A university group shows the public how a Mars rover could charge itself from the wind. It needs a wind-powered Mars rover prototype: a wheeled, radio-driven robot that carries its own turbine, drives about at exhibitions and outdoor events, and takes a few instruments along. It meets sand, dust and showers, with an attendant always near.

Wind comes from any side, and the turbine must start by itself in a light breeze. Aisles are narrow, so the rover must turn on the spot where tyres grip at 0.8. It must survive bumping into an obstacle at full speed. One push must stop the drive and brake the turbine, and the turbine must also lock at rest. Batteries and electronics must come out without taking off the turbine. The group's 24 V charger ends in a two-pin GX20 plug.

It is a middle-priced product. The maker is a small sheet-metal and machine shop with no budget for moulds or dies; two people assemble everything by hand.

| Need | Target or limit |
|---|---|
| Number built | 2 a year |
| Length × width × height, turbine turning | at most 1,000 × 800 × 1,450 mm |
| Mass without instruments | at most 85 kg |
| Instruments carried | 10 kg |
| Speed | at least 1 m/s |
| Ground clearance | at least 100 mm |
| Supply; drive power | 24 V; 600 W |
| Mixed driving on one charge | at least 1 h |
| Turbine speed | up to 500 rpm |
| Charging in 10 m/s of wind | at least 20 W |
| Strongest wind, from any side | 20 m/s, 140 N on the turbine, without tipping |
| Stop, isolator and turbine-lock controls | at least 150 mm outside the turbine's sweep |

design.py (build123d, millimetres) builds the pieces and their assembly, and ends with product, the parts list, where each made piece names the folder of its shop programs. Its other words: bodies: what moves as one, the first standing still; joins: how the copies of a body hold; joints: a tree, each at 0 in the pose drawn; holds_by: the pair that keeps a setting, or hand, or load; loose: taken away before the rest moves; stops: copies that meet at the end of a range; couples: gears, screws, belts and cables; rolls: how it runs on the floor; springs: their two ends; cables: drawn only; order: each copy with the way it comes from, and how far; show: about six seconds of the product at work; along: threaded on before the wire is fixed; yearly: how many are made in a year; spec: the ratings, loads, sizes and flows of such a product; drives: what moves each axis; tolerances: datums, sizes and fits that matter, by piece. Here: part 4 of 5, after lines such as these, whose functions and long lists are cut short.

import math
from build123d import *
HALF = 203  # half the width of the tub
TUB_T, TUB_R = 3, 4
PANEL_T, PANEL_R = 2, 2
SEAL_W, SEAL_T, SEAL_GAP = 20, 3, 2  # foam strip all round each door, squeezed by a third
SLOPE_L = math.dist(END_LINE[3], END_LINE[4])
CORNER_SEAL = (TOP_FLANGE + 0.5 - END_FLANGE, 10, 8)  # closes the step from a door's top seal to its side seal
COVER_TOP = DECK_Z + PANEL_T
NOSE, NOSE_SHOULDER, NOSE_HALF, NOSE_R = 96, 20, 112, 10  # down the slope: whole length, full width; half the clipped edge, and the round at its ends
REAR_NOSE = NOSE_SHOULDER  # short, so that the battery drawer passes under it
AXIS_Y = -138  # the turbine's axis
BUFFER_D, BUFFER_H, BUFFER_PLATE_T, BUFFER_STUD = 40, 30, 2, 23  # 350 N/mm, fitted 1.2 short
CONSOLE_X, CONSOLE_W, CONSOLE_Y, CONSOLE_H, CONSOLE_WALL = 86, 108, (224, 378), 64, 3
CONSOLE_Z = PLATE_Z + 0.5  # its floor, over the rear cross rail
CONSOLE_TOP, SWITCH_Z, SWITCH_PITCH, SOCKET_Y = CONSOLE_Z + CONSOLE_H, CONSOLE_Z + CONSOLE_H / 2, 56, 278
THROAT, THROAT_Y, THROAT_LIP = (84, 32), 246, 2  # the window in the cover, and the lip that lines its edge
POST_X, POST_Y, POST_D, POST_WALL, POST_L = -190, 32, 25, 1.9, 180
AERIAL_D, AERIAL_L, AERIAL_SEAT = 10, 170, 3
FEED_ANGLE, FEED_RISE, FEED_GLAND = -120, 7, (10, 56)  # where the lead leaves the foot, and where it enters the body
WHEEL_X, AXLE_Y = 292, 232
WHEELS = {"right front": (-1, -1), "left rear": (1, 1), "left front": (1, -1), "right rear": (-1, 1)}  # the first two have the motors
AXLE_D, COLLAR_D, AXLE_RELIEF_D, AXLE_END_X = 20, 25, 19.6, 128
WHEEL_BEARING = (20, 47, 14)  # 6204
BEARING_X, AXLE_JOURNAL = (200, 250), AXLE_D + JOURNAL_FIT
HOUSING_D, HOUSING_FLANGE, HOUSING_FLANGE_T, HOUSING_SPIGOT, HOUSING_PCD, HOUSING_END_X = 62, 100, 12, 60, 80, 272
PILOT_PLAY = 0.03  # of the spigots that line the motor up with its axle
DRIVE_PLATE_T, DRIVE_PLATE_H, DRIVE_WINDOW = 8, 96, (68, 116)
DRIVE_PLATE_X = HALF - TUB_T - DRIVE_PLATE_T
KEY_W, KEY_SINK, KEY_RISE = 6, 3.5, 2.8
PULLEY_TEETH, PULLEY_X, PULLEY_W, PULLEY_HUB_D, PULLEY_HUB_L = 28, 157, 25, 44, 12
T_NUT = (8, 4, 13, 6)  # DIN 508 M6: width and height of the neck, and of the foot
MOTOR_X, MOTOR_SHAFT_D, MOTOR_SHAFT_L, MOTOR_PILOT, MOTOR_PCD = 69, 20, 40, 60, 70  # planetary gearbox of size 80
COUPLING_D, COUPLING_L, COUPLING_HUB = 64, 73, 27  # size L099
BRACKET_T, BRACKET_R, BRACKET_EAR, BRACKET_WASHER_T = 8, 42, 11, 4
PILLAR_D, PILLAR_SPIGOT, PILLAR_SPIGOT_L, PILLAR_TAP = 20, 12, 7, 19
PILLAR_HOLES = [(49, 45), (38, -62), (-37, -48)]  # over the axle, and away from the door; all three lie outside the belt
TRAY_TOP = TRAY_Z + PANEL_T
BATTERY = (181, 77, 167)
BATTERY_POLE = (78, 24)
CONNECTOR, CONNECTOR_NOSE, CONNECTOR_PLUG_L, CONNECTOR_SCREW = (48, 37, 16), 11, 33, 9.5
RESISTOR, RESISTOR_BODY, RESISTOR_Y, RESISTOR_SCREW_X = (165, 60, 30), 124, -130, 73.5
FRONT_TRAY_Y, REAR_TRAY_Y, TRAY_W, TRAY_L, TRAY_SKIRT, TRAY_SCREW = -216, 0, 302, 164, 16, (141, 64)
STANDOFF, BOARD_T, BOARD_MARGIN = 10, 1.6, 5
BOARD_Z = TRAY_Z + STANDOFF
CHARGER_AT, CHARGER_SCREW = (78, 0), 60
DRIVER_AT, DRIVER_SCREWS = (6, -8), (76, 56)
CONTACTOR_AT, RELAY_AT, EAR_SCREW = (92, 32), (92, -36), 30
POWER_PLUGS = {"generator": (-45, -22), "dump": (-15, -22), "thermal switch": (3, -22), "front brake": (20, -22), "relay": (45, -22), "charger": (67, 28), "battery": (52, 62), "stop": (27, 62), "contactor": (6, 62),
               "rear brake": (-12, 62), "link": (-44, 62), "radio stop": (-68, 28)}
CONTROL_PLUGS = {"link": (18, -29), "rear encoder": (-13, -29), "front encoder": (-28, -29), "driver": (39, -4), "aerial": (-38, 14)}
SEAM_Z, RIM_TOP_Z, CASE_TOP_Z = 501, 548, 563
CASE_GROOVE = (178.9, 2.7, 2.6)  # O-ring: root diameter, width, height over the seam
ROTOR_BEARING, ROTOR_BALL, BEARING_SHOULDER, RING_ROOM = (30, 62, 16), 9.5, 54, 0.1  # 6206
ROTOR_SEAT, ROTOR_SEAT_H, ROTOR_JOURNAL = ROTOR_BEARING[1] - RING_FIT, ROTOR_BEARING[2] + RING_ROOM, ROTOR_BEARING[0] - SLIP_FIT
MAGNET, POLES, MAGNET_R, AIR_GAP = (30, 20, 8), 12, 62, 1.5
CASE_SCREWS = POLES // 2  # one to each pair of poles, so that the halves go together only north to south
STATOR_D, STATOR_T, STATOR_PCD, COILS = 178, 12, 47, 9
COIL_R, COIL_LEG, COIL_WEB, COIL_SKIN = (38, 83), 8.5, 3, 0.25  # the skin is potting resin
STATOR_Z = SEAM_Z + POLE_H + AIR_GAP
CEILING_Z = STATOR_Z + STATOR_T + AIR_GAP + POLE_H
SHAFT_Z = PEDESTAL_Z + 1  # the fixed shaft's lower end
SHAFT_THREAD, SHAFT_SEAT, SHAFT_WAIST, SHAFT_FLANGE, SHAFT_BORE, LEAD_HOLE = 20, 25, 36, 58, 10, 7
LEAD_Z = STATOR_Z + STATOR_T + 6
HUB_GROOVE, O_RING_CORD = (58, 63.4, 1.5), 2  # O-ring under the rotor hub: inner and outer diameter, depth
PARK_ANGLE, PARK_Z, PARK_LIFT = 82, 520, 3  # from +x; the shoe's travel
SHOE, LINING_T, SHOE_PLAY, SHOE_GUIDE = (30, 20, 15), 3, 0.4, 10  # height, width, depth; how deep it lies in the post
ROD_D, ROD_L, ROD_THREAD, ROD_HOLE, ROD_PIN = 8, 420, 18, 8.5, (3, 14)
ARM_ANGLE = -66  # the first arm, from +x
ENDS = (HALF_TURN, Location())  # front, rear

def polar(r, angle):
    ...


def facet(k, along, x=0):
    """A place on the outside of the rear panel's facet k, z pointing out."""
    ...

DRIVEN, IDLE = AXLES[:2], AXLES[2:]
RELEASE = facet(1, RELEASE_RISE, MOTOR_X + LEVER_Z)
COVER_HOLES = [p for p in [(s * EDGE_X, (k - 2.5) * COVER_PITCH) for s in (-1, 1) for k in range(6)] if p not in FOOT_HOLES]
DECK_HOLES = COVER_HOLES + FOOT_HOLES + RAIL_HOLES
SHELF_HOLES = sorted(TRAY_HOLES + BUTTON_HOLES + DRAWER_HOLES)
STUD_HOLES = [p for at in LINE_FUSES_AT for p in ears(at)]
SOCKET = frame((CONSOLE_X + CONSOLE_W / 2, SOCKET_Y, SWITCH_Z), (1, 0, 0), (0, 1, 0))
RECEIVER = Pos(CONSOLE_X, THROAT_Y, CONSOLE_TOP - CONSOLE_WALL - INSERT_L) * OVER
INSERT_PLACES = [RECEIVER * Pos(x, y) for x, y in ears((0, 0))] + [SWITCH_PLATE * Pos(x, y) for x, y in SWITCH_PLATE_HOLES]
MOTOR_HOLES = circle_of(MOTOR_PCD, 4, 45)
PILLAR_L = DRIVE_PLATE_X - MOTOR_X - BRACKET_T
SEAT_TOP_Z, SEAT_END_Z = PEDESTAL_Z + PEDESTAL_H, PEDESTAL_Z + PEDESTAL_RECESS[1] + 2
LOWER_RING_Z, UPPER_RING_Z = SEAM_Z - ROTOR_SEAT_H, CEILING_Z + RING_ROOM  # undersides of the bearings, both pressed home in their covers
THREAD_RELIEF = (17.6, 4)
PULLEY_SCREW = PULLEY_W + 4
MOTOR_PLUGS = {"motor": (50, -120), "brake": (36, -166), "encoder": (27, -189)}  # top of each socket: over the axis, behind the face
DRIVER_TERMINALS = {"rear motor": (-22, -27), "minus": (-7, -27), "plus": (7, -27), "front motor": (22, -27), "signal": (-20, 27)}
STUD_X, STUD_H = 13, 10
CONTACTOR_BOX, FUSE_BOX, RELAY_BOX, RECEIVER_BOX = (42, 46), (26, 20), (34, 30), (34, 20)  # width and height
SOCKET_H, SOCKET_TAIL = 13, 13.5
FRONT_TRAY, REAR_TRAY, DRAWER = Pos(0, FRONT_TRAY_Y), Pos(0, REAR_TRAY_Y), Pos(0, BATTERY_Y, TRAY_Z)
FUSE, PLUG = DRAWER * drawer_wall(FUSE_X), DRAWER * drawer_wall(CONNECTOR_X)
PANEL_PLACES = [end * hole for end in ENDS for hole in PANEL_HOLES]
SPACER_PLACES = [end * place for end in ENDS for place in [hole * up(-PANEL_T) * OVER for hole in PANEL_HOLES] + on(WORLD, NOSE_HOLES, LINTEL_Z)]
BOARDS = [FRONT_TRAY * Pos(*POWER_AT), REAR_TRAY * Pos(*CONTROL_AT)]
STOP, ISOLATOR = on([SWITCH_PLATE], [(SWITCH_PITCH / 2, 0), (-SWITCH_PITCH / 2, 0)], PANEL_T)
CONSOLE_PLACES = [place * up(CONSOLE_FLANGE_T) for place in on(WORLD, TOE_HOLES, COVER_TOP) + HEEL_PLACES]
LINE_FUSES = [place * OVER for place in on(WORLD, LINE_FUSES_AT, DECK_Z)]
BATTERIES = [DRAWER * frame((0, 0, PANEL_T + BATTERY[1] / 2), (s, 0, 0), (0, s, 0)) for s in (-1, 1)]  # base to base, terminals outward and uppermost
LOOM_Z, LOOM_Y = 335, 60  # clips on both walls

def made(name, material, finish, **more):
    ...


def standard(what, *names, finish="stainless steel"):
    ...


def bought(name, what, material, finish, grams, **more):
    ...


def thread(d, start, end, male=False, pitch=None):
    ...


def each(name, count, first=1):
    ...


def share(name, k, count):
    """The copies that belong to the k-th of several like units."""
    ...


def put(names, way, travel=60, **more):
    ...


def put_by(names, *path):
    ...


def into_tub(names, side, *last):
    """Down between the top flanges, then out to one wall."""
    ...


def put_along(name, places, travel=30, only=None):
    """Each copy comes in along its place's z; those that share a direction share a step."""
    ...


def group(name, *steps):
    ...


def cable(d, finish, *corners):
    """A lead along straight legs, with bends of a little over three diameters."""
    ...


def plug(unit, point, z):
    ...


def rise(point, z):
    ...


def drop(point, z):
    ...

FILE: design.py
def over_stator(r, angle, lift):
    x, y = polar(r, angle)
    return x, AXIS_Y + y, STATOR_Z + STATOR_T + lift


def coil_end(k, end):
    """The start (-1) or finish (1) of the k-th coil's wire."""
    return over_stator(COIL_R[0] + 3, 360 * k / COILS + 5 * end, 0.5 - COIL_SKIN)


def jumper(first, second, end, r):
    """From one coil's finish round the shaft to an end of another."""
    a, b = 360 * first / COILS + 14, 360 * second / COILS + 5 * end - 9
    steps = math.ceil((b - a) / 25)
    return cable(1, "copper", coil_end(first, 1), *[over_stator(r, a + (b - a) * k / steps, 1 + r % 4) for k in range(steps + 1)], coil_end(second, end))


def down_throat(start, x, row, z):
    """From a switch in the console over the cross rail, and down through the deck to z."""
    return [start, (start[0], start[1] - 12, start[2]), (x, SOCKET_Y + 10, OVER_RAIL), (x, THROAT_Y + row, OVER_RAIL), (x, THROAT_Y + row, z)]


def wall(side, across, high, toward_front=True):
    """Through both clips on one wall."""
    run = [(side * (HALF - TUB_T - 12 - across), y, LOOM_Z + high) for y in (LOOM_Y + 45, -LOOM_Y - 45)]
    return run if toward_front else run[::-1]


UP, DOWN, FRONT, REAR = (0, 0, 1), (0, 0, -1), (0, -1, 0), (0, 1, 0)
SHEET, BAR, EXTRUSION = "aluminium 5052-H32", "aluminium 6061-T6", "aluminium 6063-T6"
GREY, RED, BLACK, BRIGHT = "#55575c paint", "#d9261c paint", "black paint", "aluminium"
ANODISED = "black anodised aluminium"
GEARMOTOR = "brushless gear motor 24 V 300 W 3000 rpm, planetary 50:1 for 110 N m, with 0.6 N m spring brake and hand release, Hall sensors and 500-line encoder"
COUPLING = "jaw coupling L099, 64 x 73, steel hubs bored 20 with keyways, Hytrel spider, 89 N m"
WHEEL = "pneumatic wheel 145/70-6, chevron tread, on a two-part steel rim 4 x 80"
IDLER = "belt tension roller 50 x 25 on sealed ball bearings, bore 8"
STOP_BUTTON = "emergency stop switch for a 22 mm hole, 40 mm mushroom, latching, two NC and two NO contacts of 10 A"
ISOLATOR_SWITCH = "battery isolator switch 100 A 48 V, quarter turn"
GX20 = "GX20 charging socket, 2 pins, 10 A"
PROFILE_END = "end cap for profile 20 x 20, with a ribbed peg"
ROTOR_BALLS = "deep groove ball bearing 6206-2RZ C3, 30 x 62 x 16, non-contact seals"
DOOR_SEAL = f"self-adhesive EPDM foam strip {SEAL_W} x {SEAL_T}, closed cell"
FILLERS = ("Sill filler", "Chin filler", "Crease filler", "Deck filler")
SHORT_KEY = "parallel key DIN6885 A 6 x 6 x 28, steel C45"
BUFFER = "rubber buffer 40 x 30, plain face and one stud M8 x 23, 70 Shore A"
BATTERY_CONNECTOR = "two-pole battery connector 50 A, plug and socket, keyed"
HUB_THREAD = [thread(5, (AXLE_D / 2 + KEY_RISE, 0, COUPLING_HUB / 2), (COUPLING_D / 2, 0, COUPLING_HUB / 2))]
HAMMER = dict(what="hammer nut for profile 20, slot 6, M5, steel", material="mild steel", finish="zinc steel", grams=1, threads=[thread(5, (0, 0, 1.3), (0, 0, -3.1))])

PIECES = {
    **made("Tub", SHEET, GREY), **made("Front panel", SHEET, GREY, folder="end_panel"), **made("Rear panel", SHEET, GREY, folder="end_panel"), **made("Top cover", SHEET, RED), **made("Crossmember", SHEET, BRIGHT),
    **made("Left rail", EXTRUSION, ANODISED), **made("Right rail", EXTRUSION, ANODISED), **made("Cross rail", EXTRUSION, ANODISED), **made("Bumper bar", EXTRUSION, ANODISED), **made("Front stub", EXTRUSION, ANODISED), **made("Rear stub", EXTRUSION, ANODISED),
    **made("Post foot", "PA12", "black plastic"), **made("Post", "PVC", "light grey plastic"), **made("Base plate", BAR, BRIGHT),
    **made("Drive plate", BAR, BRIGHT), **made("Axle housing", BAR, ANODISED), **made("Axle", "steel C45", "steel"), **made("Idle axle", "steel C45", "steel"),
    **made("Bearing spacer", "free-cutting steel 11SMnPb30", "steel"), **made("Wheel hub", BAR, ANODISED),
    **made("Hub washer", "mild steel S235", "zinc steel"), **made("Idler slide", "mild steel S235", "zinc steel"), **made("Belt flange", SHEET, BRIGHT), **made("Motor bracket", BAR, BRIGHT), **made("Motor pillar", BAR, BRIGHT),
    **made("Runner", SHEET, BRIGHT), **made("Drawer button", BAR, BRIGHT), **made("Battery tray", SHEET, BRIGHT), **made("Battery strap", SHEET, BRIGHT), **made("Battery pad", "foam", "black foam"),
    **made("Front tray", SHEET, BRIGHT), **made("Rear tray", SHEET, BRIGHT),
    **made("Power board", "FR4", "green"), **made("Control board", "FR4", "green"),
    **made("Pedestal", BAR, BRIGHT), **made("Generator shaft", "steel C45", "steel", threads=[thread(SHAFT_THREAD, (0, 0, 0), (0, 0, SEAT_END_Z - SHAFT_Z - THREAD_RELIEF[1]), True, 1.5)]),
    **made("Thrust collar", "steel C45", "zinc steel"),
    **made("Generator lower cover", BAR, BRIGHT), **made("Generator upper cover", BAR, BRIGHT), **made("Magnet yoke", "mild steel S235", "zinc steel"), **made("Stator carrier", "phenolic laminate", "brown plastic"),
    **made("Rotor hub", BAR, BRIGHT), **made("Arm hub", BAR, BRIGHT), **made("Top hub", BAR, BRIGHT), **made("Rotor tube", "stainless steel 304", "stainless steel"),
    **made("Lower disc", SHEET, BRIGHT), **made("Middle disc", SHEET, BRIGHT), **made("Top disc", SHEET, BRIGHT), **made("Scoop", SHEET, BRIGHT),
    **made("Lower arm", SHEET, BRIGHT), **made("Upper arm", SHEET, BRIGHT), **made("Arm foot", SHEET, BRIGHT), **made("Blade", EXTRUSION, BLACK), **made("Blade cap", SHEET, BLACK),
    **made("Door spacer", SHEET, BRIGHT), **made("Bumper beam", BAR, BRIGHT), **made("Beam cap", SHEET, GREY), **made("Stub plate", BAR, ANODISED), **made("Stub gasket", "rubber EPDM", "black rubber"),
    **made("Console", "PA12", "black plastic"), **made("Switch plate", SHEET, "yellow paint"), **made("Brake post", BAR, "anodised aluminium"), **made("Brake spring", "stainless steel 304", "stainless steel"),
    **made("Brake shoe", "brass C360", "brass", threads=[thread(ROD_D, (0, 0, 0), (0, 0, SHOE[2]))]), **made("Brake rod", "stainless steel 303", "stainless steel", threads=[thread(ROD_D, (0, 0, 0), (0, 0, ROD_THREAD), True)]),

    **standard("CLINCH M4", "Nose nut", "Crossmember nut", "Unit nut", finish="zinc steel"), **standard("CLINCH M5", "Panel nut", "Deck nut", "Runner nut", "Shelf nut", "Strap nut", "Beam nut", "Toe nut", finish="zinc steel"),
    **standard("CLINCH M6", "Disc nut", finish="zinc steel"), **standard("STUD M4x10", "Holder stud"), **standard("ISO10511 M4", "Holder nut"), **standard("ISO4035 M12x1.5", "Vent nut"),
    **standard("STANDOFF M3x10", "Board standoff"), **standard("ISO7380 M3x6", "Board screw"), **standard("ISO7380 M4x8", "Crossmember screw with thread lock", "Unit screw with thread lock", "Insert screw with nylon patch"),
    **standard("ISO7380 M4x10", "Nose screw with thread lock", finish="blackened steel"), **standard("ISO7380 M4x20", "Socket screw with nylon patch"), **standard("ISO7380 M5x8", "Corner screw with thread lock", finish="blackened steel"),
    **standard("ISO7380 M5x10", "Cover screw", "Runner screw with thread lock", finish="blackened steel"), **standard("ISO7380 M5x12", "Panel screw with thread lock", "Beam screw with thread lock", "Console screw with nylon patch", finish="blackened steel"),
    **standard("ISO7380 M5x20", "Foot screw", finish="blackened steel"), **standard("ISO7089 M5", "Foot washer", "Console washer", finish="blackened steel"), **standard("INSERT M4x8", "Console insert", finish="brass"),
    **standard("ISO7380 M5x8", "Tray screw with thread lock", "Drawer screw with thread lock"), **standard("ISO7380 M5x10", "Plate screw with thread lock", "Button screw with thread lock", "Strap screw"),
    **standard("ISO7380 M5x12", "Resistor screw"), **standard("ISO4762 M6x20", "Brake post screw with thread lock"), **standard("ISO10642 M5x16", "Stub screw with thread lock"), **standard("ISO7380 M5x45", "Jack screw with thread lock"),
    **standard("ISO4762 M6x35", "Disc screw with thread lock"), **standard("ISO7380 M6x16", "Motor screw with thread lock"), **standard("ISO7380 M6x25", "Slide screw", finish="blackened steel"),
    **standard("ISO7380 M8x20", "Bracket screw with thread lock"), **standard("ISO7380 M8x20", "Pillar screw with thread lock", finish="blackened steel"), **standard("ISO4026 M6x8", "Hub set screw with thread lock"),
    **standard("ISO7380 M6x20", "Lower arm screw with thread lock", "Upper arm screw with thread lock", "Blade screw with thread lock"),
    **standard("ISO4762 M4x12", "Yoke screw with thread lock"), **standard("ISO4762 M4x20", "Stator screw with thread lock"), **standard("ISO4762 M5x16", "Rim screw with thread lock"),
    **standard("ISO4762 M5x25", "Frame screw with thread lock", "Rail screw with thread lock", finish="blackened steel"), **standard("ISO4762 M5x25", "Bumper screw"),
    **standard("ISO4762 M8x16", "Wheel screw with thread lock", "Rotor screw with thread lock"), **standard("ISO4762 M8x20", "Housing screw with thread lock", "Hub screw with thread lock"),
    **standard("ISO4762 M8x40", "Idler screw with thread lock"), **standard("ISO4762 M10x30", "Pedestal screw"), **standard("ISO4026 M5x10", "Pulley set screw with thread lock", "Coupling set screw with thread lock", finish="blackened steel"),
    **standard("ISO7040 M5", "Resistor nut"), **standard("ISO7040 M10", "Pedestal nut"), **standard("ISO4035 M20x1.5", "Shaft nut with thread lock"), **standard("ISO7089 M20", "Shaft washer"),
    **standard("BEARING 6204", "Wheel bearing outer ring", "Wheel bearing inner ring", finish="steel"), **standard(f"ORING {CASE_GROOVE[0]}x2", "Generator O-ring", finish="black rubber"),  # the 6204 is the sealed kind, 2RS
    **standard(f"ORING {HUB_GROOVE[0]}x2", "Hub O-ring", finish="black rubber"), **standard("GLAND M16", "Gland", finish="black plastic"),

    **bought("Plate nut", **HAMMER), **bought("Corner nut", **HAMMER), **bought("Heel nut", **HAMMER),
    **bought("Slide nut", "T-slot nut DIN 508 M6 for an 8 mm slot", "mild steel", "zinc steel", 8, threads=[thread(6, (0, 0, T_NUT[1]), (0, 0, -T_NUT[3]))]),
    **bought("Bracket washer", "thick washer DIN 7349 M8, 21 x 4", "mild steel", "zinc steel", 9.1),
    **bought("Side seal", DOOR_SEAL, "foam", "black foam", 3), **bought("Sill seal", DOOR_SEAL, "foam", "black foam", 3), **bought("Top seal", DOOR_SEAL, "foam", "black foam", 2.6),
    **bought("Corner seal", f"self-adhesive EPDM foam strip {CORNER_SEAL[1]} x {CORNER_SEAL[2]}, closed cell", "foam", "black foam", 0.3),
    **{name: {"bought": "neutral-cure silicone sealant, from the cartridge", "material": "silicone", "finish": "#55575c plastic", "grams": 0.3} for name in FILLERS},
    **bought("Vent", "screw-in pressure vent M12x1.5 with a membrane, IP67", "pa6", "black plastic", 2, threads=[thread(12, (0, 0, -10), (0, 0, 0), True, 1.5)]),
    **bought("Brake knob", "star knob 40 DIN 6336, steel bush bored 8, with a 3 mm cross hole", "pa6", "black plastic", 20), **bought("Rod collar", "shaft collar DIN 705 B, 8 x 16 x 8, for a 3 mm pin", "stainless steel 303", "stainless steel", 9),
    **bought("Rod pin", "slotted spring pin ISO 8752 3 x 14, stainless", "stainless spring steel 301", "stainless steel", 0.5), **bought("Brake lining", "moulded brake lining 30 x 20 x 3.5, metal-free, friction 0.4", "bakelite", "dark grey plastic", 4),
    **bought("Buffer", BUFFER, "rubber", "black rubber", 40), **bought("Buffer stud", BUFFER, "mild steel", "zinc steel", 28, threads=[thread(8, (0, 0, 0), (0, 0, -BUFFER_STUD), True)]),
    **bought("Scoop seam", "neutral-cure silicone adhesive sealant, aluminium grey, from the cartridge", "silicone", "#c8cacc plastic", 1.8),
    **bought("Gland nut", "hex lock nut M16x1.5, 19 across flats, 2.8 high", "brass", "nickel", 3, threads=[thread(16, (0, 0, 0), (0, 0, 2.8), pitch=1.5)]),
    **bought("Slide washer", "serrated safety washer M6, 6.4 x 10 x 0.7", "spring steel", "blackened spring steel", 0.25),
    **bought("Rail cap", PROFILE_END, "pa6", "black plastic", 1.4), **bought("Bumper cap", PROFILE_END, "pa6", "black plastic", 1.4),
    **bought("Corner bracket", "die-cast corner bracket 20 x 20 for profile, slot 6", "aluminium", BLACK, 7),
    **bought("Post cap", "ribbed plug for 25 x 1.9 tube", "polyethylene", "black plastic", 3), **bought("Rotor tube cap", "ribbed plug for 30 x 2 tube", "polyethylene", "black plastic", 4),
    **bought("Aerial", "dipole antenna 868 MHz, 10 x 170, with an open-ended side lead and a crimp SMA plug", "TPE", "black plastic", 16),
    **bought("Bore circlip", "internal circlip DIN 472, 47 x 1.75", "spring steel", "blackened spring steel", 6.5),
    **bought("Axle circlip", "external circlip DIN 471, 20 x 1.2", "spring steel", "blackened spring steel", 1.3),
    **bought("Axle seal", "rotary shaft seal 25 x 40 x 7, type AS, nbr", "rubber", "black rubber", 12),
    **bought("Drive key", "parallel key DIN6885 A 6 x 6 x 56, steel C45", "steel C45", "bright steel", 15.5),
    **bought("Pulley key", SHORT_KEY, "steel C45", "bright steel", 7.5), **bought("Hub key", SHORT_KEY, "steel C45", "bright steel", 7.5),
    **bought("Shaft key", "parallel key DIN6885 A 8 x 7 x 25, steel C45", "steel C45", "bright steel", 10),
    **bought("Pulley", "timing pulley HTD 8M, 28 teeth, 20 mm belt, one flange, bore 20, keyway", "aluminium 6061", BRIGHT, 250, threads=[thread(5, (AXLE_D / 2 + KEY_RISE, 0, PULLEY_SCREW), (PULLEY_HUB_D / 2, 0, PULLEY_SCREW))]),
    **bought("Belt", "timing belt HTD 8M, aramid cord, 8 mm pitch, 20 wide, endless, 1160 long, 145 teeth", "rubber", "black rubber", 112, flexible=True),
    **bought("Idler sleeve", IDLER, "steel", "steel", 44), **bought("Idler roller", IDLER, "aluminium", BRIGHT, 125),
    **bought("Rim", WHEEL, "mild steel", BLACK, 900), **bought("Tyre", WHEEL, "rubber", "black rubber", 2000),
    **bought("Gearmotor", GEARMOTOR, "steel and aluminium", "dark grey paint", 3700, threads=[thread(6, (x, y, 0), (x, y, -12)) for x, y in MOTOR_HOLES]),
    **bought("Gearmotor shaft", GEARMOTOR, "steel C45", "steel", 165), **bought("Brake release lever", GEARMOTOR, "pa6", "yellow plastic", 12),
    **bought("Coupling motor hub", COUPLING, "mild steel", "steel", 660, threads=HUB_THREAD), **bought("Coupling axle hub", COUPLING, "mild steel", "steel", 660, threads=HUB_THREAD),
    **bought("Coupling spider", COUPLING, "TPE", "beige plastic", 32),
    **bought("Battery", "lithium iron phosphate battery 12.8 V 20 Ah, 181 x 77 x 167, 40 A and 80 A peak, for two in series, with protection board (BMS) and thermistor", "ABS and LiFePO4 cells", "dark grey plastic", 3000),
    **bought("Dump resistor", "metal-clad braking resistor 10 ohm 200 W, 165 x 60 x 30, with a thermal switch that opens at 70 C", "aluminium", BRIGHT, 440),
    **bought("Charge controller", "buck-boost wind and solar charge controller, two diode-blocked inputs of 8 to 60 V, each limited to 6 A; 24 V 8 A out, LiFePO4 curve to 28 V", "aluminium", "blue paint", 320),
    **bought("Motor driver", "dual brushless motor driver 24 V, 2 x 25 A, Hall and serial inputs", "aluminium", BLACK, 170),
    **bought("Contactor", "DC contactor 80 A, coil 24 V 3 W", "pa6", "black plastic", 190), **bought("Main fuse", "MIDI fuse 40 A 58 V in a screw-down holder", "pa6", "black plastic", 45),
    **bought("Line fuse", "blade fuse 10 A 58 V in a screw-down holder", "pa6", "black plastic", 40), **bought("Turbine brake relay", "latching power relay with two 30 A contacts; set and reset coils 24 V 1.2 W, each cut off by an auxiliary contact; flange mount", "pa6", "black plastic", 85),
    **bought("Battery socket", BATTERY_CONNECTOR, "PC", "red plastic", 40), **bought("Battery plug", BATTERY_CONNECTOR, "PC", "red plastic", 35),
    **bought("Charge socket cap", "rubber dust cap for a GX20 socket", "rubber", "black rubber", 2.5),
    **bought("Radio stop receiver", "radio emergency stop receiver 5 V 0.5 W, inner aerial, 3 A safety contact that opens on stop or loss of signal; sold with its hand transmitter", "ABS", "black plastic", 40),
    **bought("Release plug", "liquid-tight snap-in plug for a 30 mm hole, nylon with a moulded-on sealing lip", "pa66", "black plastic", 3), **bought("Loom clip", "self-adhesive cable clip 26 x 18", "pa6", "white plastic", 3),
    **bought("Emergency stop body", STOP_BUTTON, "pa6", "yellow plastic", 14, threads=[thread(22, (0, 0, -13), (0, 0, -0.5), True, 1.5)]), **bought("Emergency stop button", STOP_BUTTON, "pa6", "red plastic", 14),
    **bought("Emergency stop nut", STOP_BUTTON, "pa6", "grey plastic", 4, threads=[thread(22, (0, 0, 0), (0, 0, 6), pitch=1.5)]), **bought("Emergency stop contacts", STOP_BUTTON, "pa6", "grey plastic", 28),
    **bought("Isolator body", ISOLATOR_SWITCH, "pa6", "black plastic", 75, threads=[thread(22, (0, 0, -PANEL_T), (0, 0, 12), True, 1.5)]), **bought("Isolator key", ISOLATOR_SWITCH, "pa6", "red plastic", 11),
    **bought("Isolator nut", ISOLATOR_SWITCH, "pa6", "black plastic", 2, threads=[thread(22, (0, 0, 0), (0, 0, 5), pitch=1.5)]),
    **bought("Charge socket", GX20, "zinc alloy", "nickel", 21, threads=[thread(20, (0, 0, 0), (0, 0, SOCKET_H), True, 1)]), **bought("Charge socket nut", GX20, "brass", "nickel", 2.4, threads=[thread(20, (0, 0, 0), (0, 0, 2), pitch=1)]),
    **bought("Generator bearing inner ring", ROTOR_BALLS, "bearing steel", "steel", 65), **bought("Generator bearing outer ring", ROTOR_BALLS, "bearing steel", "steel", 135),
    **bought("Magnet", "neodymium block magnet N42, 30 x 20 x 8", "neodymium", "nickel", 36), **bought("Stator coil", "self-bonded air coil, 110 turns of 0.8 mm enamelled copper", "copper", "copper", 62),  # wound to order
    **bought("Hub pin", "slotted spring pin ISO 8752 6 x 40, heavy duty", "spring steel", "oiled spring steel", 5.3),
    **bought("Scoop rivet", "blind rivet ISO 15977 4 x 8, aluminium", "aluminium AlMg3.5", BRIGHT, 0.7, set=True),
}

AXLE_COPIES, KEY_COPIES = each("Axle", 2) + each("Idle axle", 2), each("Drive key", 2) + each("Pulley key", 2)
BODIES = {"frame": ["Tub-1"]}
for k, name in enumerate(WHEELS, 1):
    BODIES[f"{name} wheel"] = [f"{piece}-{k}" for piece in ("Bearing spacer", "Axle circlip", "Hub key", "Pulley", "Pulley set screw with thread lock", "Wheel hub", "Hub washer", "Hub screw with thread lock", "Rim", "Tyre")]
    BODIES[f"{name} wheel"] += [AXLE_COPIES[k - 1], KEY_COPIES[k - 1]] + share("Wheel bearing inner ring", k, 2) + share("Wheel screw with thread lock", k, 4)
    if k <= len(DRIVEN):
        BODIES[f"{name} wheel"] += [f"{piece}-{k}" for piece in ("Belt flange", "Gearmotor shaft", "Coupling motor hub", "Coupling spider", "Coupling axle hub")] + share("Coupling set screw with thread lock", k, 2)
BODIES["rotor"] = [copy for name, count in {
    "Generator lower cover": 1, "Generator upper cover": 1, "Generator bearing outer ring": 2, "Generator O-ring": 1, "Rim screw with thread lock": CASE_SCREWS, "Magnet yoke": 2, "Yoke screw with thread lock": 12, "Magnet": 2 * POLES,
    "Hub O-ring": 1, "Rotor hub": 1, "Rotor screw with thread lock": 6, "Rotor tube": 1, "Rotor tube cap": 1, "Arm hub": 1, "Top hub": 1, "Hub pin": 2, "Hub set screw with thread lock": 1, "Lower disc": 1, "Middle disc": 1, "Top disc": 1, "Scoop": 4, "Scoop seam": 8, "Scoop rivet": 16, "Disc nut": 9,
    "Disc screw with thread lock": 3, "Lower arm": 3, "Upper arm": 3, "Arm foot": 3, "Lower arm screw with thread lock": 6, "Upper arm screw with thread lock": 6, "Blade": 3, "Blade cap": 6, "Blade screw with thread lock": 12}.items() for copy in each(name, count)]
BODIES.update({"right idler": ["Idler roller-1"], "left idler": ["Idler roller-2"], "stop button": ["Emergency stop button-1"], "isolator key": ["Isolator key-1"], "socket cap": ["Charge socket cap-1"],
               "brake shoe": ["Brake shoe-1", "Brake lining-1"], "brake knob": ["Brake rod-1", "Rod collar-1", "Brake knob-1", *each("Rod pin", 3)],
               "right brake release": ["Brake release lever-1"], "left brake release": ["Brake release lever-2"]})


def joined(copies, hosts, how):
    """Copies shared out evenly, in turn, among their hosts."""
    return [[copy, hosts[k * len(hosts) // len(copies)], how] for k, copy in enumerate(copies)]


PANELS, TRAYS = ["Front panel-1", "Rear panel-1"], ["Front tray-1", "Rear tray-1"]
POWER_STANDOFFS, CONTROL_STANDOFFS = each("Board standoff", 6), each("Board standoff", 4, 7)

JOINS = [
    *joined(each("Panel nut", 16) + each("Deck nut", len(DECK_HOLES)) + each("Beam nut", 2), ["Tub-1"], "press"), *joined(each("Nose nut", 6), PANELS, "press"), *joined(each("Crossmember nut", 8), each("Crossmember", 2), "press"),
    *joined(each("Runner nut", 8), each("Runner", 2), "press"), *joined(each("Shelf nut", len(SHELF_HOLES)), each("Runner", 2), "press"), *joined(POWER_STANDOFFS, TRAYS[:1], "press"), *joined(CONTROL_STANDOFFS, TRAYS[1:], "press"),
    *joined(each("Unit nut", 2), TRAYS[:1], "press"), *joined(each("Unit nut", 8, 3), TRAYS[1:], "press"), *joined(each("Unit nut", 4, 11) + each("Strap nut", 4), ["Battery tray-1"], "press"),
    *joined(each("Holder stud", len(STUD_HOLES)) + each("Toe nut", 2), ["Top cover-1"], "press"), *joined(each("Release plug", 2), PANELS, "snap"), *joined(each("Loom clip", 4), ["Tub-1"], "glue"),
    *joined(each("Side seal", 4), PANELS, "glue"), *joined(each("Sill seal", 2), PANELS, "glue"), *joined(each("Top seal", 2), PANELS, "glue"), *joined(each("Corner seal", 4), ["Top cover-1"], "glue"),
    *joined([copy for name in FILLERS for copy in each(name, 4)], ["Tub-1"], "glue"), *joined(each("Scoop seam", 8), each("Scoop", 4), "glue"),
    *joined(each("Door spacer", len(SPACER_PLACES)), PANELS, "glue"), *joined(each("Stub gasket", 4), each("Stub plate", 4), "glue"),
    *joined(each("Console insert", len(INSERT_PLACES)), ["Console-1"], "press"), ["Brake lining-1", "Brake shoe-1", "glue"],
    *joined(each("Rod pin", 3), ["Brake rod-1"], "press"), ["Rod pin-1", "Rod collar-1", "press"], ["Rod pin-3", "Brake knob-1", "press"],
    *joined(each("Rail cap", 4), ["Left rail-1", "Right rail-1"], "press"), *joined(each("Bumper cap", 4), each("Bumper bar", 2), "press"),
    ["Post-1", "Post foot-1", "glue"], ["Aerial-1", "Post foot-1", "glue"], ["Post cap-1", "Post-1", "press"], ["Rotor tube cap-1", "Rotor tube-1", "press"], *joined(each("Battery pad", 4), ["Battery tray-1"] * 2 + each("Battery strap", 2), "glue"),
    *joined(each("Wheel bearing inner ring", 8), AXLE_COPIES, "press"), *joined(each("Axle seal", 4), each("Axle housing", 4), "press"),
    *joined(each("Bore circlip", 4), each("Axle housing", 4), "snap"), *joined(each("Axle circlip", 4), AXLE_COPIES, "snap"),
    *joined(each("Generator bearing outer ring", 2), ["Generator lower cover-1", "Generator upper cover-1"], "press"),
    *joined(each("Magnet", 2 * POLES), each("Magnet yoke", 2), "glue"),  # poles alternate, and face their opposites
    *joined(each("Stator coil", COILS), ["Stator carrier-1"], "glue"),  # potted in epoxy
    *[[hub, "Rotor tube-1", "glue"] for hub in ("Rotor hub-1", "Arm hub-1", "Top hub-1")],  # retaining compound takes up the play that pins and set screw leave
    *joined(each("Disc nut", 9), ["Lower disc-1", "Lower disc-1", "Top disc-1"], "press"),
    *joined(each("Hub pin", 2), ["Rotor hub-1", "Arm hub-1"], "press"), *joined(each("Upper arm", 3), each("Arm foot", 3), "weld"),  # TIG
]

ORDER = [{"put": ["Tub-1"]}, {"put": [copy for name in FILLERS for copy in each(name, 4)], "in_place": "poured"},
         *[into_tub([f"Panel nut-{k}"], p.position.X, -6 * p.z_axis.direction) for k, p in enumerate(PANEL_PLACES, 1)],
         *[into_tub([f"Deck nut-{k}" for k, (x, _) in enumerate(DECK_HOLES, 1) if x * side > 0], side, (0, 0, -6)) for side in (-1, 1)], into_tub(each("Loom clip", 2), -1), into_tub(each("Loom clip", 2, 3), 1),
         into_tub("Beam nut-1", 1), into_tub("Beam nut-2", -1), into_tub("Drive plate-1", -1), into_tub("Drive plate-2", 1)]
for k, (sx, sy) in enumerate(WHEELS.values(), 1):
    out, inward = (sx, 0, 0), (-sx, 0, 0)
    inner, outer = [[f"Wheel bearing {ring} ring-{2 * k - n}" for ring in ("outer", "inner")] for n in (1, 0)]
    ORDER += [group(f"axle {k}", {"put": [AXLE_COPIES[k - 1]]}, put(outer, inward, 150), put(f"Bearing spacer-{k}", inward, 130), put(inner, inward, 100), put(f"Axle circlip-{k}", inward, 80)),  # pressed on by the inner rings
              group(f"axle unit {k}", {"put": [f"Axle housing-{k}"]}, put(f"@axle {k}", inward, 130), put(f"Bore circlip-{k}", inward, 80), put(f"Axle seal-{k}", out, 60), put(KEY_COPIES[k - 1], UP, 60), put(f"Hub key-{k}", UP, 60)),
              put(f"@axle unit {k}", out, 90), put(share("Housing screw with thread lock", k, 4), inward, 40), put(f"Pulley-{k}", inward, 70), into_tub(f"Pulley set screw with thread lock-{k}", sx, (0, 0, 40))]
for k, side in enumerate((-1, 1), 1):
    ORDER += [into_tub(f"Idler slide-{k}", side), put(f"Jack screw with thread lock-{k}", DOWN, 50), into_tub(share("Slide nut", k, 2), side), put(share("Slide washer", k, 2), (side, 0, 0), 20),
              put(share("Slide screw", k, 2), (side, 0, 0), 30), into_tub(f"Belt-{k}", side), into_tub([f"Idler sleeve-{k}", f"Idler roller-{k}"], side), into_tub(f"Idler screw with thread lock-{k}", side),
              into_tub(f"Belt flange-{k}", side), into_tub(f"Coupling axle hub-{k}", side), put(f"Coupling set screw with thread lock-{2 * k}", UP, 30)]
for k, side in enumerate((-1, 1), 1):
    out, inward = (side, 0, 0), (-side, 0, 0)
    ORDER += [group(f"motor unit {k}", {"put": [f"Motor bracket-{k}"]}, put(share("Motor pillar", k, 3), out, 20), put(share("Bracket washer", k, 3), inward, 20), put(share("Bracket screw with thread lock", k, 3), inward, 30),
                    put([f"Gearmotor-{k}", f"Gearmotor shaft-{k}", f"Brake release lever-{k}"], inward, 50), put(share("Motor screw with thread lock", k, 4), out, 140),
                    put(f"Coupling motor hub-{k}", out, 140), put(f"Coupling set screw with thread lock-{2 * k - 1}", UP, 50), put(f"Coupling spider-{k}", out, 120)),
              put_by(f"@motor unit {k}", (-25 * side, 0, 0), (0, 240 * side, 0)), put(share("Pillar screw with thread lock", k, 3), out, 30),
              group(f"runner {k}", {"put": [f"Runner-{k}"]}, put(share("Runner nut", k, 4), inward, 20), put(share("Shelf nut", k, len(SHELF_HOLES) // 2), DOWN, 20), put(f"Drawer button-{k}", UP, 20),
                    put(f"Button screw with thread lock-{k}", UP, 20)), into_tub(f"@runner {k}", side), put(share("Runner screw with thread lock", k, 4), out, 20)]
ORDER += [
    put("Dump resistor-1", UP, 300), put(each("Resistor screw", 2), DOWN, 30), put(each("Resistor nut", 2), UP, 40),
    group("charging tray", {"put": ["Front tray-1"]}, put(POWER_STANDOFFS, DOWN, 30), put(each("Unit nut", 2), DOWN, 30), put("Power board-1", UP), put(each("Board screw", 6), UP, 20),
          put("Charge controller-1", UP), put(each("Unit screw with thread lock", 2), UP)), put("@charging tray", UP, 200),
    group("drive tray", {"put": ["Rear tray-1"]}, put(CONTROL_STANDOFFS, DOWN, 30), put(each("Unit nut", 8, 3), DOWN, 30), put("Control board-1", UP), put(each("Board screw", 4, 7), UP, 20),
          put(["Motor driver-1", "Contactor-1", "Turbine brake relay-1"], UP), put(each("Unit screw with thread lock", 8, 3), UP)), put("@drive tray", UP, 200), put(each("Tray screw with thread lock", 8), UP, 30)]
for k, sy in enumerate((-1, 1), 1):
    out, inward = (0, sy, 0), (0, -sy, 0)
    ORDER += [
        group(f"crossmember {k}", {"put": [f"Crossmember-{k}"]}, put(share("Crossmember nut", k, 4), DOWN, 30)), put_by(f"@crossmember {k}", (0, 0, -25), (0, 320 * sy, 0)), put(share("Crossmember screw with thread lock", k, 4), UP, 20),
        put(f"Bumper beam-{k}", (-sy, 0, 0), 2 * HALF + 10), put(f"Beam cap-{k}", (-sy, 0, 0), 20), put(share("Beam screw with thread lock", k, 2), (-sy, 0, 0), 20),
        *[put([stud, rubber], out) for stud, rubber in zip(share("Buffer stud", k, 2), share("Buffer", k, 2))],
        *[group(f"stub end {n}", {"put": [f"Stub plate-{n}"]}, put(f"Stub gasket-{n}", out, 20)) for n in (2 * k - 1, 2 * k)],
        group(f"bumper {k}", {"put": each(("Front stub", "Rear stub")[k - 1], 2)}, put([f"Corner nut-{4 * k - 2}", f"Corner nut-{4 * k}"], out, 30), put(f"Bumper bar-{k}", out), put(f"Corner nut-{4 * k - 3}", (-sy, 0, 0), 120),
              put(f"Corner nut-{4 * k - 1}", (sy, 0, 0), 160), put(share("Bumper screw", k, 2), out, 40), put(share("Corner bracket", k, 2), UP, 30),
              put_by([f"Corner screw with thread lock-{4 * k - 2}", f"Corner screw with thread lock-{4 * k}"], (-10 * sy, 0, 0), (0, -40 * sy, 0)), put([f"Corner screw with thread lock-{4 * k - 3}", f"Corner screw with thread lock-{4 * k - 1}"], inward),
              put(f"Bumper cap-{2 * k - 1}", (-sy, 0, 0), 20), put(f"Bumper cap-{2 * k}", (sy, 0, 0), 20)),
        group(f"end {k}", {"put": [PANELS[k - 1]]}, put(share("Nose nut", k, 3), DOWN, 20), put(f"@bumper {k}", out), *[put(f"@stub end {n}", inward, 100) for n in (2 * k - 1, 2 * k)],
              put(share("Stub screw with thread lock", k, 2), inward, 100), *put_along("Door spacer", SPACER_PLACES, 10, share("Door spacer", k, len(SPACER_PLACES) // 2)),
              put(share("Side seal", k, 2), inward, 100), put(f"Sill seal-{k}", UP, 20), put(f"Top seal-{k}", UP, 20), put_along("Release plug", [end * RELEASE for end in ENDS])[k - 1])]
ORDER += [
    group("cover", {"put": ["Top cover-1"]}, put(each("Holder stud", len(STUD_HOLES)), UP, 20), put(each("Toe nut", 2), DOWN, 20), put(each("Corner seal", 4), DOWN, 100), put("Gland-1", DOWN, 30), put("Gland nut-1", UP, 30),
          put("Gland-2", UP, 30), put("Gland nut-2", DOWN, 30), put("Vent-1", UP), put("Vent nut-1", DOWN), put(each("Line fuse", len(LINE_FUSES)), DOWN), put(each("Holder nut", len(STUD_HOLES)), DOWN)),
    put("@cover", UP, 120), put(each("Cover screw", len(COVER_HOLES)), UP, 30),
    group("deck frame", {"put": each("Cross rail", 3)}, put(each("Plate nut", 8) + each("Heel nut", 2), (1, 0, 0), 320), put("Left rail-1", (1, 0, 0)), put("Right rail-1", (-1, 0, 0)), put(each("Plate nut", 8, 9), (0, -1, 0), 280),
          put(each("Frame screw with thread lock", 3), (1, 0, 0), 40), put(each("Frame screw with thread lock", 3, 4), (-1, 0, 0), 40)), put("@deck frame", UP), put(each("Rail screw with thread lock", 8), UP, 40),
    put(["Rail cap-1", "Rail cap-4"], (0, -1, 0), 20), put(["Rail cap-2", "Rail cap-3"], (0, 1, 0), 20),
    group("console", {"put": ["Console-1"]}, put(each("Console insert", 2), DOWN, 100), put(each("Console insert", 4, 3), REAR, 20), put("Radio stop receiver-1", REAR, 160), put(each("Insert screw with nylon patch", 2), DOWN, 100),
          put_by("Charge socket-1", (-30, 0, 0), (0, 120, 0)), put("Charge socket nut-1", (1, 0, 0)), put("Charge socket cap-1", (1, 0, 0))),
    put("@console", UP), *put_along("Console washer", CONSOLE_PLACES, 100), *put_along("Console screw with nylon patch", CONSOLE_PLACES, 100),
    group("switches", {"put": ["Switch plate-1"]}, put("Isolator body-1", FRONT), put("Isolator nut-1", REAR), put("Isolator key-1", REAR),
          put(["Emergency stop body-1", "Emergency stop button-1"], REAR), put("Emergency stop nut-1", FRONT), put("Emergency stop contacts-1", FRONT)),  # wired on leads drawn out of the console
    put("@switches", REAR), put(each("Insert screw with nylon patch", 4, 3), REAR),
    group("antenna", {"put": ["Post foot-1"]}, put("Aerial-1", DOWN, AERIAL_L + 10), put("Post-1", UP, 200), put("Post cap-1", UP, 30)), put("@antenna", UP, 30),
    put(each("Foot washer", 2), UP, 20), put(each("Foot screw", 2), UP, 30)]
for k, (sx, sy) in enumerate(WHEELS.values(), 1):
    out = (sx, 0, 0)
    ORDER += [put(f"Wheel hub-{k}", out), put(f"Hub washer-{k}", out, 20), put(f"Hub screw with thread lock-{k}", out, 30), put([f"Rim-{k}", f"Tyre-{k}"], out, 120), put(share("Wheel screw with thread lock", k, 4), out, 80)]
ROTOR_BEARINGS = [[f"Generator bearing {ring} ring-{k}" for ring in ("outer", "inner")] for k in (1, 2)]
PIN_WAY, ROD_WAY, SHOE_WAY = [(*polar(1, angle), 0) for angle in (ARM_ANGLE, PARK_ANGLE, PARK_ANGLE + 180)]
ORDER += [
    group("stator", {"put": ["Stator carrier-1"]}, put(each("Stator coil", COILS), UP, 30)),
    group("lower half", {"put": ["Generator lower cover-1"]}, put(ROTOR_BEARINGS[0], UP, 40), put("Magnet yoke-1", UP, 30), put(each("Yoke screw with thread lock", 6), UP, 30),
          put(each("Magnet", POLES), UP, 30), put("Generator O-ring-1", UP, 30)),
    group("upper half", {"put": ["Generator upper cover-1"]}, put(ROTOR_BEARINGS[1], DOWN, 70), put("Magnet yoke-2", DOWN), put(each("Yoke screw with thread lock", 6, 7), DOWN), put(each("Magnet", POLES, POLES + 1), DOWN)),
    group("generator", {"put": ["Generator shaft-1"]}, put("@stator", UP), put(each("Stator screw with thread lock", 4), UP), put("@lower half", DOWN, 110), put("@upper half", UP, 80), put(each("Rim screw with thread lock", CASE_SCREWS), DOWN, 30),
          put("Thrust collar-1", DOWN, 90), put("Shaft key-1", (1, 0, 0), 120)),  # both halves slide on; the upper one comes down on the jack screws
    group("lined shoe", {"put": ["Brake shoe-1"]}, put("Brake lining-1", SHOE_WAY, 20)),
    group("parking brake", {"put": ["Brake post-1"]}, put("Brake spring-1", SHOE_WAY, 40), put("@lined shoe", SHOE_WAY, 20)),  # any M8 screw holds the shoe back until the post is fast
    group("pedestal", {"put": ["Base plate-1"]}, put("Pedestal-1", UP), put(each("Pedestal screw", 6), UP, 40), put(each("Pedestal nut", 6), DOWN, 30), put("@generator", UP, 80), put("Shaft washer-1", DOWN, 40),
          put("Shaft nut with thread lock-1", DOWN, 40),  # 130 N m: the joint then holds four times the wind's moment before it lifts
          put("@parking brake", UP, 150), put(each("Brake post screw with thread lock", 2), DOWN, 30)),
    put("@pedestal", UP), put(each("Plate screw with thread lock", 16), UP, 20),
    group("brake handle", {"put": ["Brake rod-1"]}, put("Brake knob-1", ROD_WAY, 20), put("Rod pin-3", UP, 30)), put("Rod collar-1", UP, 30), put("@brake handle", ROD_WAY, ROD_L), put(each("Rod pin", 2), UP, 30),
    put("Hub O-ring-1", UP, 20), put("Rotor hub-1", UP, 20), put(each("Rotor screw with thread lock", 6), UP),
    group("floor of the rotor", {"put": ["Lower disc-1"]}, put(each("Disc nut", 6), UP, 20)), group("roof of the rotor", {"put": ["Top disc-1"]}, put(each("Disc nut", 3, 7), DOWN, 20)),
    group("tiers", {"put": ["Middle disc-1"]}, put(each("Scoop", 2), DOWN, 20), put(each("Scoop rivet", 4, 9), UP, 20), put(each("Scoop", 2, 3), UP, 20), put(each("Scoop rivet", 4, 5), DOWN, 20),
          put("@floor of the rotor", DOWN, 20), put(each("Scoop rivet", 4), DOWN, 20), put("@roof of the rotor", UP, 20), put(each("Scoop rivet", 4, 13), UP, 20), put("Top hub-1", UP, 20),
          put(each("Disc screw with thread lock", 3), UP), put(each("Lower arm", 3), DOWN, 20), put("Arm hub-1", DOWN, 20),
          put(each("Lower arm screw with thread lock", 6), DOWN, 40), {"put": each("Scoop seam", 8), "in_place": "poured"}),
    put("Rotor tube-1", UP), put("Hub pin-1", PIN_WAY), put("@tiers", UP, 680), put(["Hub pin-2", "Hub set screw with thread lock-1"], PIN_WAY, 400), put("Rotor tube cap-1", UP, 20),
    put(each("Blade cap", 3), UP, 20), put(each("Blade", 3), UP, 20), put(each("Blade screw with thread lock", 6), DOWN, 30), put(each("Blade cap", 3, 4), UP, 20),
    *[step for k in (1, 2, 3) for step in (group(f"upper arm {k}", {"put": [f"Upper arm-{k}"]}, put(f"Arm foot-{k}", DOWN, 20)), put(f"@upper arm {k}", UP, 40))],
    put(each("Upper arm screw with thread lock", 6), UP, 30), put(each("Blade screw with thread lock", 6, 7), UP)]
ORDER += [
    *[group(f"strap {k}", {"put": [f"Battery strap-{k}"]}, put(f"Battery pad-{k + 2}", DOWN, 20)) for k in (1, 2)],
    group("battery drawer", {"put": ["Battery tray-1"]}, put(each("Strap nut", 4), DOWN, 20), put(each("Unit nut", 4, 11), (0, -1, 0), 20), put("Battery pad-1", (0, 1, 0), 20), put("Battery pad-2", (0, -1, 0), 20),
          put(["Main fuse-1", "Battery socket-1"], (0, 1, 0), 30), put(each("Unit screw with thread lock", 2, 11) + each("Socket screw with nylon patch", 2), (0, 1, 0), 30),
          put("Battery-1", UP, 100), put("Battery-2", UP, 100), put("@strap 1", UP, 30), put("@strap 2", UP, 30), put(each("Strap screw", 4), UP, 20)),
    put("@battery drawer", (0, 1, 0), 290), put(each("Drawer screw with thread lock", 2), UP, 30), put_by("Battery plug-1", (CONNECTOR_NOSE + 5, 0, 0), (0, 80, 0))]
# The end panels are the service doors, and slide up under the cover's noses. Boards and the front motor are reached behind the front one; drawer, fuses and the rear motor behind the other.
UP_SLOPE = (facet(3, SLOPE_L).position - facet(3, 0).position).normalized()
ORDER += [*[put_by(f"@end {k}", (0, round(-sy * UP_SLOPE.Y * (nose + 10), 2), round(-UP_SLOPE.Z * (nose + 10), 2)), (0, sy * 120, 0)) for k, (sy, nose) in enumerate(((-1, NOSE), (1, REAR_NOSE)), 1)],
          *put_along("Panel screw with thread lock", PANEL_PLACES), put(each("Nose screw with thread lock", 6), UP, 30)]

POWER = {name: plug(BOARDS[0], point, BOARD_Z + BOARD_T + (12 if name in ("generator", "dump", "charger", "battery") else 7)) for name, point in POWER_PLUGS.items()}
CONTROL = {name: plug(BOARDS[1], point, BOARD_Z + BOARD_T + (8.6 if name == "aerial" else 7)) for name, point in CONTROL_PLUGS.items()}
DRIVER = {name: plug(REAR_TRAY * Pos(*DRIVER_AT), point, TRAY_TOP + 16) for name, point in DRIVER_TERMINALS.items()}
CONTACTOR = [plug(REAR_TRAY * Pos(*CONTACTOR_AT), (s * STUD_X, 0), TRAY_TOP + CONTACTOR_BOX[1] + STUD_H) for s in (-1, 1)]
RELAY_IN, RELAY_OUT, RELAY_COIL = [plug(REAR_TRAY * Pos(*RELAY_AT), (s * STUD_X, 0), TRAY_TOP + RELAY_BOX[1] + STUD_H) for s in (-1, 0, 1)]
RELAY_STOP = (RELAY_OUT[0], RELAY_OUT[1] + 8, RELAY_OUT[2])
LUG_Z = FUSE_BOX[1] + 0.75 * STUD_H  # ring terminals on a fuse holder's studs
POLE = {(sx, sy): plug(place, (sx * sy * (BATTERY_POLE[0] + 6), BATTERY_POLE[1]), BATTERY[2] - 6) for sx, place in zip((-1, 1), BATTERIES) for sy in (-1, 1)}
POLE_X, _, POLE_Z = POLE[1, 1]
PACK_PLUS, PACK_MINUS, ROVER_PLUS, ROVER_MINUS = [plug(PLUG, (x, y), CONNECTOR[2] / 2) for x in (-CONNECTOR[0] / 2, CONNECTOR[0] / 2 + CONNECTOR_PLUG_L) for y in (8, -8)]
PLUG_Y, UNDER_DECK, OVER_RAIL = PACK_PLUS[1], COVER_TOP - 40, CONSOLE_Z + 14
LIVE_MAIN, LIVE_TAP, SWITCHED_MAIN, SWITCHED_TAP = [plug(ISOLATOR, (sx * STUD_X + dx, 0), -44) for sx in (1, -1) for dx in (3 * sx, -3 * sx)]  # two lugs on each of the isolator's studs
FUSE_IN, FUSE_OUT = [[plug(fuse, (s * (STUD_X + 3), 0), LUG_Z) for fuse in LINE_FUSES] for s in (-1, 1)]
FUSE_Z = FUSE_IN[0][2]
MOTOR_LEAD, BRAKE_LEAD, ENCODER_LEAD = [-MOTOR_X - z for _, z in MOTOR_PLUGS.values()]  # x of the front motor's sockets
CHARGER = [plug(FRONT_TRAY * Pos(*CHARGER_AT), (-38, y), TRAY_TOP + 18) for y in (-26, 2)]
FEED_PIN, GROUND_PIN, CHARGE_PIN = [(POWER["battery"][0] + 5.08 * k, *POWER["battery"][1:]) for k in (-1, 0, 1)]
FRONT_GAP, REAR_GAP = -105, 92  # y where leads rise between the trays, and ahead of the drawer

# Rails, and what hangs on them:
#   24 V battery (two 12.8 V 20 Ah blocks in series, each with its own protection), 40 A fuse and 50 A connector on the drawer, isolator, 80 A contactor, 6 mm2 leads: motor driver, 2 x 25 A.
#     Each motor takes 15 A rated and 25 A peak, through a cable of 3 x 4 mm2 with the cores of its Hall sensors.
#   24 V from the isolator's switched stud, 10 A line fuse, 2.5 mm2, 3 A fuse on the power board: through the stop button's first break contact and the radio stop's contact in series,
#     contactor coil (0.13 A) and both brakes (0.4 A each). Each coil has a MOSFET on the power board.
#   Generator, three phases, 0 to 55 V rectified, 6 A at most: terminals of the turbine brake relay, bridge on the power board, charge controller, shunt, 10 A line fuse, the isolator's battery stud.
#     So wind and socket both charge with the key off.
#   Charging inlet: 24 V adapter, 10 A socket, 10 A line fuse, 2 x 1.5 mm2, the controller's second input, which draws 6 A at most and leaves the socket's pins dead. A full charge takes four hours.
#   Turbine guard, 24 V and 5 V, 0.2 mA, from the bridge or the battery, whichever is higher, through a 0.5 A fuse on the power board: both coils of the turbine brake relay (0.05 A while it changes over).
#     The relay latches either way, so the turbine stays free with the key off or the battery flat. Its contacts short the phases, and the rotor falls to a creep in 4 s (12 rpm in 10 m/s of wind, 50 in 20 m/s).
#     Over 476 rpm, timed on one phase, the guard brakes for ten minutes, whatever the load and with no software.
#     The stop button's second break contact and the dump resistor's thermal switch brake until a new start; with the key on, so do the radio stop and the microcontroller.
#     A new start is the microcontroller's command or, on a flat battery, turning the key on. Releasing a stop starts nothing.
#     The stop button's two make contacts also short the phases directly, by 3 x 1.5 mm2. The parking brake stops the creep. The dump resistor only clips gusts.
#   5 V 1 A from the power board, off under 23 V of battery and on again over 25.7 V: radio stop receiver; by the link cable, control board and both encoders.
#   3.3 V on the control board: microcontroller, with its serial line to the driver; inertial sensor; radio, whose coaxial lead runs to the post.
RED_LEAD, BLACK_LEAD, GREY_LEAD = "red rubber", "black rubber", "grey rubber"
CABLES = [
    cable(5, BLACK_LEAD, POLE[-1, -1], (-POLE_X, 110, POLE_Z), (POLE_X, 110, POLE_Z), POLE[1, -1]),  # between the blocks
    cable(5, RED_LEAD, POLE[-1, 1], (-POLE_X, 345, POLE_Z), plug(FUSE, (-55, 0), LUG_Z), plug(FUSE, (-STUD_X - 3, 0), LUG_Z)),
    cable(5, RED_LEAD, plug(FUSE, (STUD_X + 3, 0), LUG_Z), plug(FUSE, (35, 0), LUG_Z), (-34, *PACK_PLUS[1:]), PACK_PLUS),
    cable(5, BLACK_LEAD, POLE[1, 1], (POLE_X, 345, POLE_Z), (-40, 335, 314), (-40, *PACK_MINUS[1:]), PACK_MINUS),
    cable(5, RED_LEAD, *down_throat(LIVE_MAIN, 82, 6, UNDER_DECK), (141, 295, UNDER_DECK), (141, PLUG_Y, 318), (141, *ROVER_PLUS[1:]), ROVER_PLUS),
    cable(5, RED_LEAD, *down_throat(SWITCHED_MAIN, 51, 6, UNDER_DECK), (20, 215, UNDER_DECK), (26, 110, UNDER_DECK), *drop(CONTACTOR[1], UNDER_DECK)),
    cable(5, RED_LEAD, *rise(CONTACTOR[0], 330), *drop(DRIVER["plus"], 330)),
    cable(5, BLACK_LEAD, ROVER_MINUS, (80, *ROVER_MINUS[1:]), (149, 333, ROVER_MINUS[2]), (149, 333, 314), (149, 300, 345), (182, 255, 345), wall(1, 4, -7)[0], (184, 30, 328), (130, 0, 338), *drop(DRIVER["minus"], 338)),
    cable(8, BLACK_LEAD, (-MOTOR_LEAD, AXLE_Y - 11, 222), (-MOTOR_LEAD, REAR_GAP, 222), (-MOTOR_LEAD, REAR_GAP, 310), *drop(DRIVER["rear motor"], 310)),
    cable(8, BLACK_LEAD, (MOTOR_LEAD, 11 - AXLE_Y, 222), (MOTOR_LEAD, FRONT_GAP, 222), (MOTOR_LEAD, FRONT_GAP, 300), *drop(DRIVER["front motor"], 300)),
    cable(5, RED_LEAD, *down_throat(LIVE_TAP, 68, -6, FUSE_Z), (44, 215, FUSE_Z), (44, *FUSE_IN[0][1:]), FUSE_IN[0]),
    cable(5, RED_LEAD, *down_throat(SWITCHED_TAP, 58, -4, FUSE_Z), (36, 218, FUSE_Z), (36, *FUSE_IN[1][1:]), FUSE_IN[1]),
    cable(3.5, RED_LEAD, FUSE_OUT[0], plug(LINE_FUSES[0], (107, 0), LUG_Z), *wall(1, -4, 7), (165, -165, 342), *drop(CHARGE_PIN, 342)),
    cable(3.5, RED_LEAD, FUSE_OUT[1], plug(LINE_FUSES[1], (99, 0), LUG_Z), *wall(1, 4, 7), (150, -145, 342), (20, -135, 336), *drop(FEED_PIN, 336)),
    cable(3.5, BLACK_LEAD, *rise((DRIVER["minus"][0] - 4.5, *DRIVER["minus"][1:]), 286), *drop(GROUND_PIN, 286)),
    cable(4, GREY_LEAD, (CONTACTOR_AT[0] + 23, REAR_TRAY_Y + CONTACTOR_AT[1] + 12, 280), (140, REAR_TRAY_Y + CONTACTOR_AT[1] + 12, 280), (140, -125, 296), (-46, -122, 296), *drop(POWER["contactor"], 296)),
    cable(4, GREY_LEAD, *rise(RELAY_COIL, 314), *drop(POWER["relay"], 314)),
    cable(6.5, GREY_LEAD, plug(SOCKET, (0, 0), -CONSOLE_WALL - SOCKET_TAIL), (94, SOCKET_Y, SWITCH_Z), (94, THROAT_Y, OVER_RAIL - 3), (94, THROAT_Y, FUSE_Z), plug(LINE_FUSES[2], (-STUD_X + 2, -3), LUG_Z)),
    cable(6.5, GREY_LEAD, FUSE_OUT[2], plug(LINE_FUSES[2], (107, 0), LUG_Z), (192, 160, 337), *wall(1, -4, 0), (150, -190, 335), *drop(CHARGER[1], 335)),
    cable(6, GREY_LEAD, *rise(POWER["charger"], 303), *drop(CHARGER[0], 303)),
    cable(5, GREY_LEAD, (-RESISTOR_BODY / 2, RESISTOR_Y + 10, 145), (-105, RESISTOR_Y + 10, 145), (-105, RESISTOR_Y + 10, 300), (-108, -195, 300), *drop(POWER["dump"], 300)),
    cable(4, GREY_LEAD, (RESISTOR_BODY / 2, RESISTOR_Y + 15, 145), (85, RESISTOR_Y + 15, 145), (85, RESISTOR_Y + 15, 321), *drop(POWER["thermal switch"], 321)),
    cable(4, GREY_LEAD, (BRAKE_LEAD, -AXLE_Y - 6, 211), (BRAKE_LEAD, -304, 211), (BRAKE_LEAD, -304, 300), *drop(POWER["front brake"], 300)),
    cable(4, GREY_LEAD, (-BRAKE_LEAD, AXLE_Y - 6, 211), (-BRAKE_LEAD, REAR_GAP, 211), (-BRAKE_LEAD, REAR_GAP, 318), (-184, REAR_GAP, 328), wall(-1, 4, -7)[1], (-64, -122, 318), *drop(POWER["rear brake"], 318)),
    cable(4, GREY_LEAD, (ENCODER_LEAD, 6 - AXLE_Y, 202), (ENCODER_LEAD, -92, 202), (-ENCODER_LEAD, -92, 202), (-ENCODER_LEAD, -92, 292), *drop(CONTROL["front encoder"], 292)),
    cable(4, GREY_LEAD, (-ENCODER_LEAD, AXLE_Y - 6, 202), (-ENCODER_LEAD, REAR_GAP, 202), (-ENCODER_LEAD, REAR_GAP, 292), *drop(CONTROL["rear encoder"], 292)),
    cable(5, "yellow rubber", *down_throat(plug(STOP, (5, 10), -47), 119, 6, UNDER_DECK), (192, 225, UNDER_DECK), (192, 170, 328), *wall(1, -4, -7), (150, -137, 328), (110, -137, 305), (-25, -114, 305), *drop(POWER["stop"], 305)),
    cable(6.5, BLACK_LEAD, *down_throat(plug(STOP, (-5, 10), -47), 109, -4, UNDER_DECK), (150, 205, 346), (172, 150, 337), wall(1, 4, 0)[0], (184, -5, LOOM_Z), *drop(RELAY_STOP, LOOM_Z)),  # the make contacts
    cable(4, "yellow rubber", plug(RECEIVER, (-9, 8), RECEIVER_BOX[1]), plug(RECEIVER, (-9, 8), 122), (-150, 175, 344), *wall(-1, -4, -7), *drop(POWER["radio stop"], 328)),
    cable(6, GREY_LEAD, *rise(CONTROL["link"], 338), (-184, -15, 338), wall(-1, 4, 3)[1], *drop(POWER["link"], 338)),
    cable(4, GREY_LEAD, *rise(CONTROL["driver"], 292), *drop(DRIVER["signal"], 292)),
    cable(5, "white rubber", *[plug(Pos(POST_X, POST_Y), polar(r, FEED_ANGLE), COVER_TOP + FEED_RISE) for r in (AERIAL_D / 2, 48)], (-178, 2, 427), (-135, 20, 435), (-85, 20, 435), (*FEED_GLAND, 435), (*FEED_GLAND, 352),
          *drop(CONTROL["aerial"], 352)),  # its SMA plug is crimped on after it has passed the gland
    *[jumper(k, k + 3, -1, 31 + 2 * (k % 3)) for k in range(-1, 5)], jumper(5, 6, 1, 29), jumper(6, 7, 1, 29),  # three coils in series for each phase, and the star point
    *[cable(2, colour, coil_end(k, -1), (30, AXIS_Y + 2.1 * k, LEAD_Z), (22, AXIS_Y + 2.1 * k, LEAD_Z), (0, AXIS_Y + 2.1 * k, LEAD_Z), (0, AXIS_Y + 2.1 * k, SEAT_TOP_Z))
      for k, colour in ((-1, "brown rubber"), (0, BLACK_LEAD), (1, "blue rubber"))],
    cable(6.5, BLACK_LEAD, (0, AXIS_Y, SEAT_TOP_Z), (0, AXIS_Y, 343), *drop(RELAY_IN, 343)),  # the same three cores in their sheath, which the gland grips
    cable(6.5, BLACK_LEAD, *rise(RELAY_OUT, 328), *drop(POWER["generator"], 328)),
]

# Tight bearing seats are js6 and JS7 about the sizes as drawn, and the sliding journal h6: the nearest to k6, N7 and g6 on the bearings' own sizes
# Housing spigot, drive plate, pillars and bracket hold the motor's shaft within 0.2 of its axle; the coupling bears 0.38.
AXLE_FITS = {"features": [{"at": [-AXLE_JOURNAL / 2, 0, x + WHEEL_BEARING[2] / 2], "size": "js6"} for x in BEARING_X]}
TOLERANCES = {
    "Axle": AXLE_FITS, "Idle axle": AXLE_FITS,
    "Axle housing": {"features": [{"at": [0, 0, BEARING_X[0] + WHEEL_BEARING[2] / 2], "size": "H7"}, {"at": [(HOUSING_SPIGOT - PILOT_PLAY) / 2, 0, DRIVE_PLATE_X + DRIVE_PLATE_T / 2], "size": "h7"}]},
    "Drive plate": {"features": [{"at": [x, y - AXLE_Y, DRIVE_PLATE_T / 2], "size": "H7", "position": 0.06} for x, y in [(0, 0)] + PILLAR_HOLES]
                    + [{"at": [0, AXLE_Y, DRIVE_PLATE_T / 2], "size": "H7", "position": 0.15}]},  # only the belt reaches the idle axle
    "Motor bracket": {"features": [{"at": [x, y, BRACKET_T / 2], "size": "H7", "position": 0.05} for x, y in [(0, 0)] + PILLAR_HOLES]},
    "Motor pillar": {"features": [{"at": [(PILLAR_SPIGOT - PILOT_PLAY) / 2, 0, z], "size": "h7"} for z in (-PILLAR_SPIGOT_L / 2, PILLAR_L + PILLAR_SPIGOT_L / 2)]},
    "Generator shaft": {"features": [{"at": [-ROTOR_JOURNAL / 2, 0, z + ROTOR_BEARING[2] / 2 - SHAFT_Z], "size": "h6"} for z in (LOWER_RING_Z, UPPER_RING_Z)]},
    "Generator lower cover": {"features": [{"at": [0, 0, -ROTOR_BEARING[2] / 2], "size": "JS7"}]},
    "Generator upper cover": {"features": [{"at": [0, 0, CEILING_Z - SEAM_Z + ROTOR_BEARING[2] / 2], "size": "JS7"}]},
}

product = {
    "name": "Wind-powered Mars rover prototype, a four-wheel skid-steer mobile robot with a vertical-axis wind turbine",
    "yearly": 2,
    "pieces": PIECES,
    "bodies": BODIES,
    "joins": JOINS,
    "tolerances": TOLERANCES,
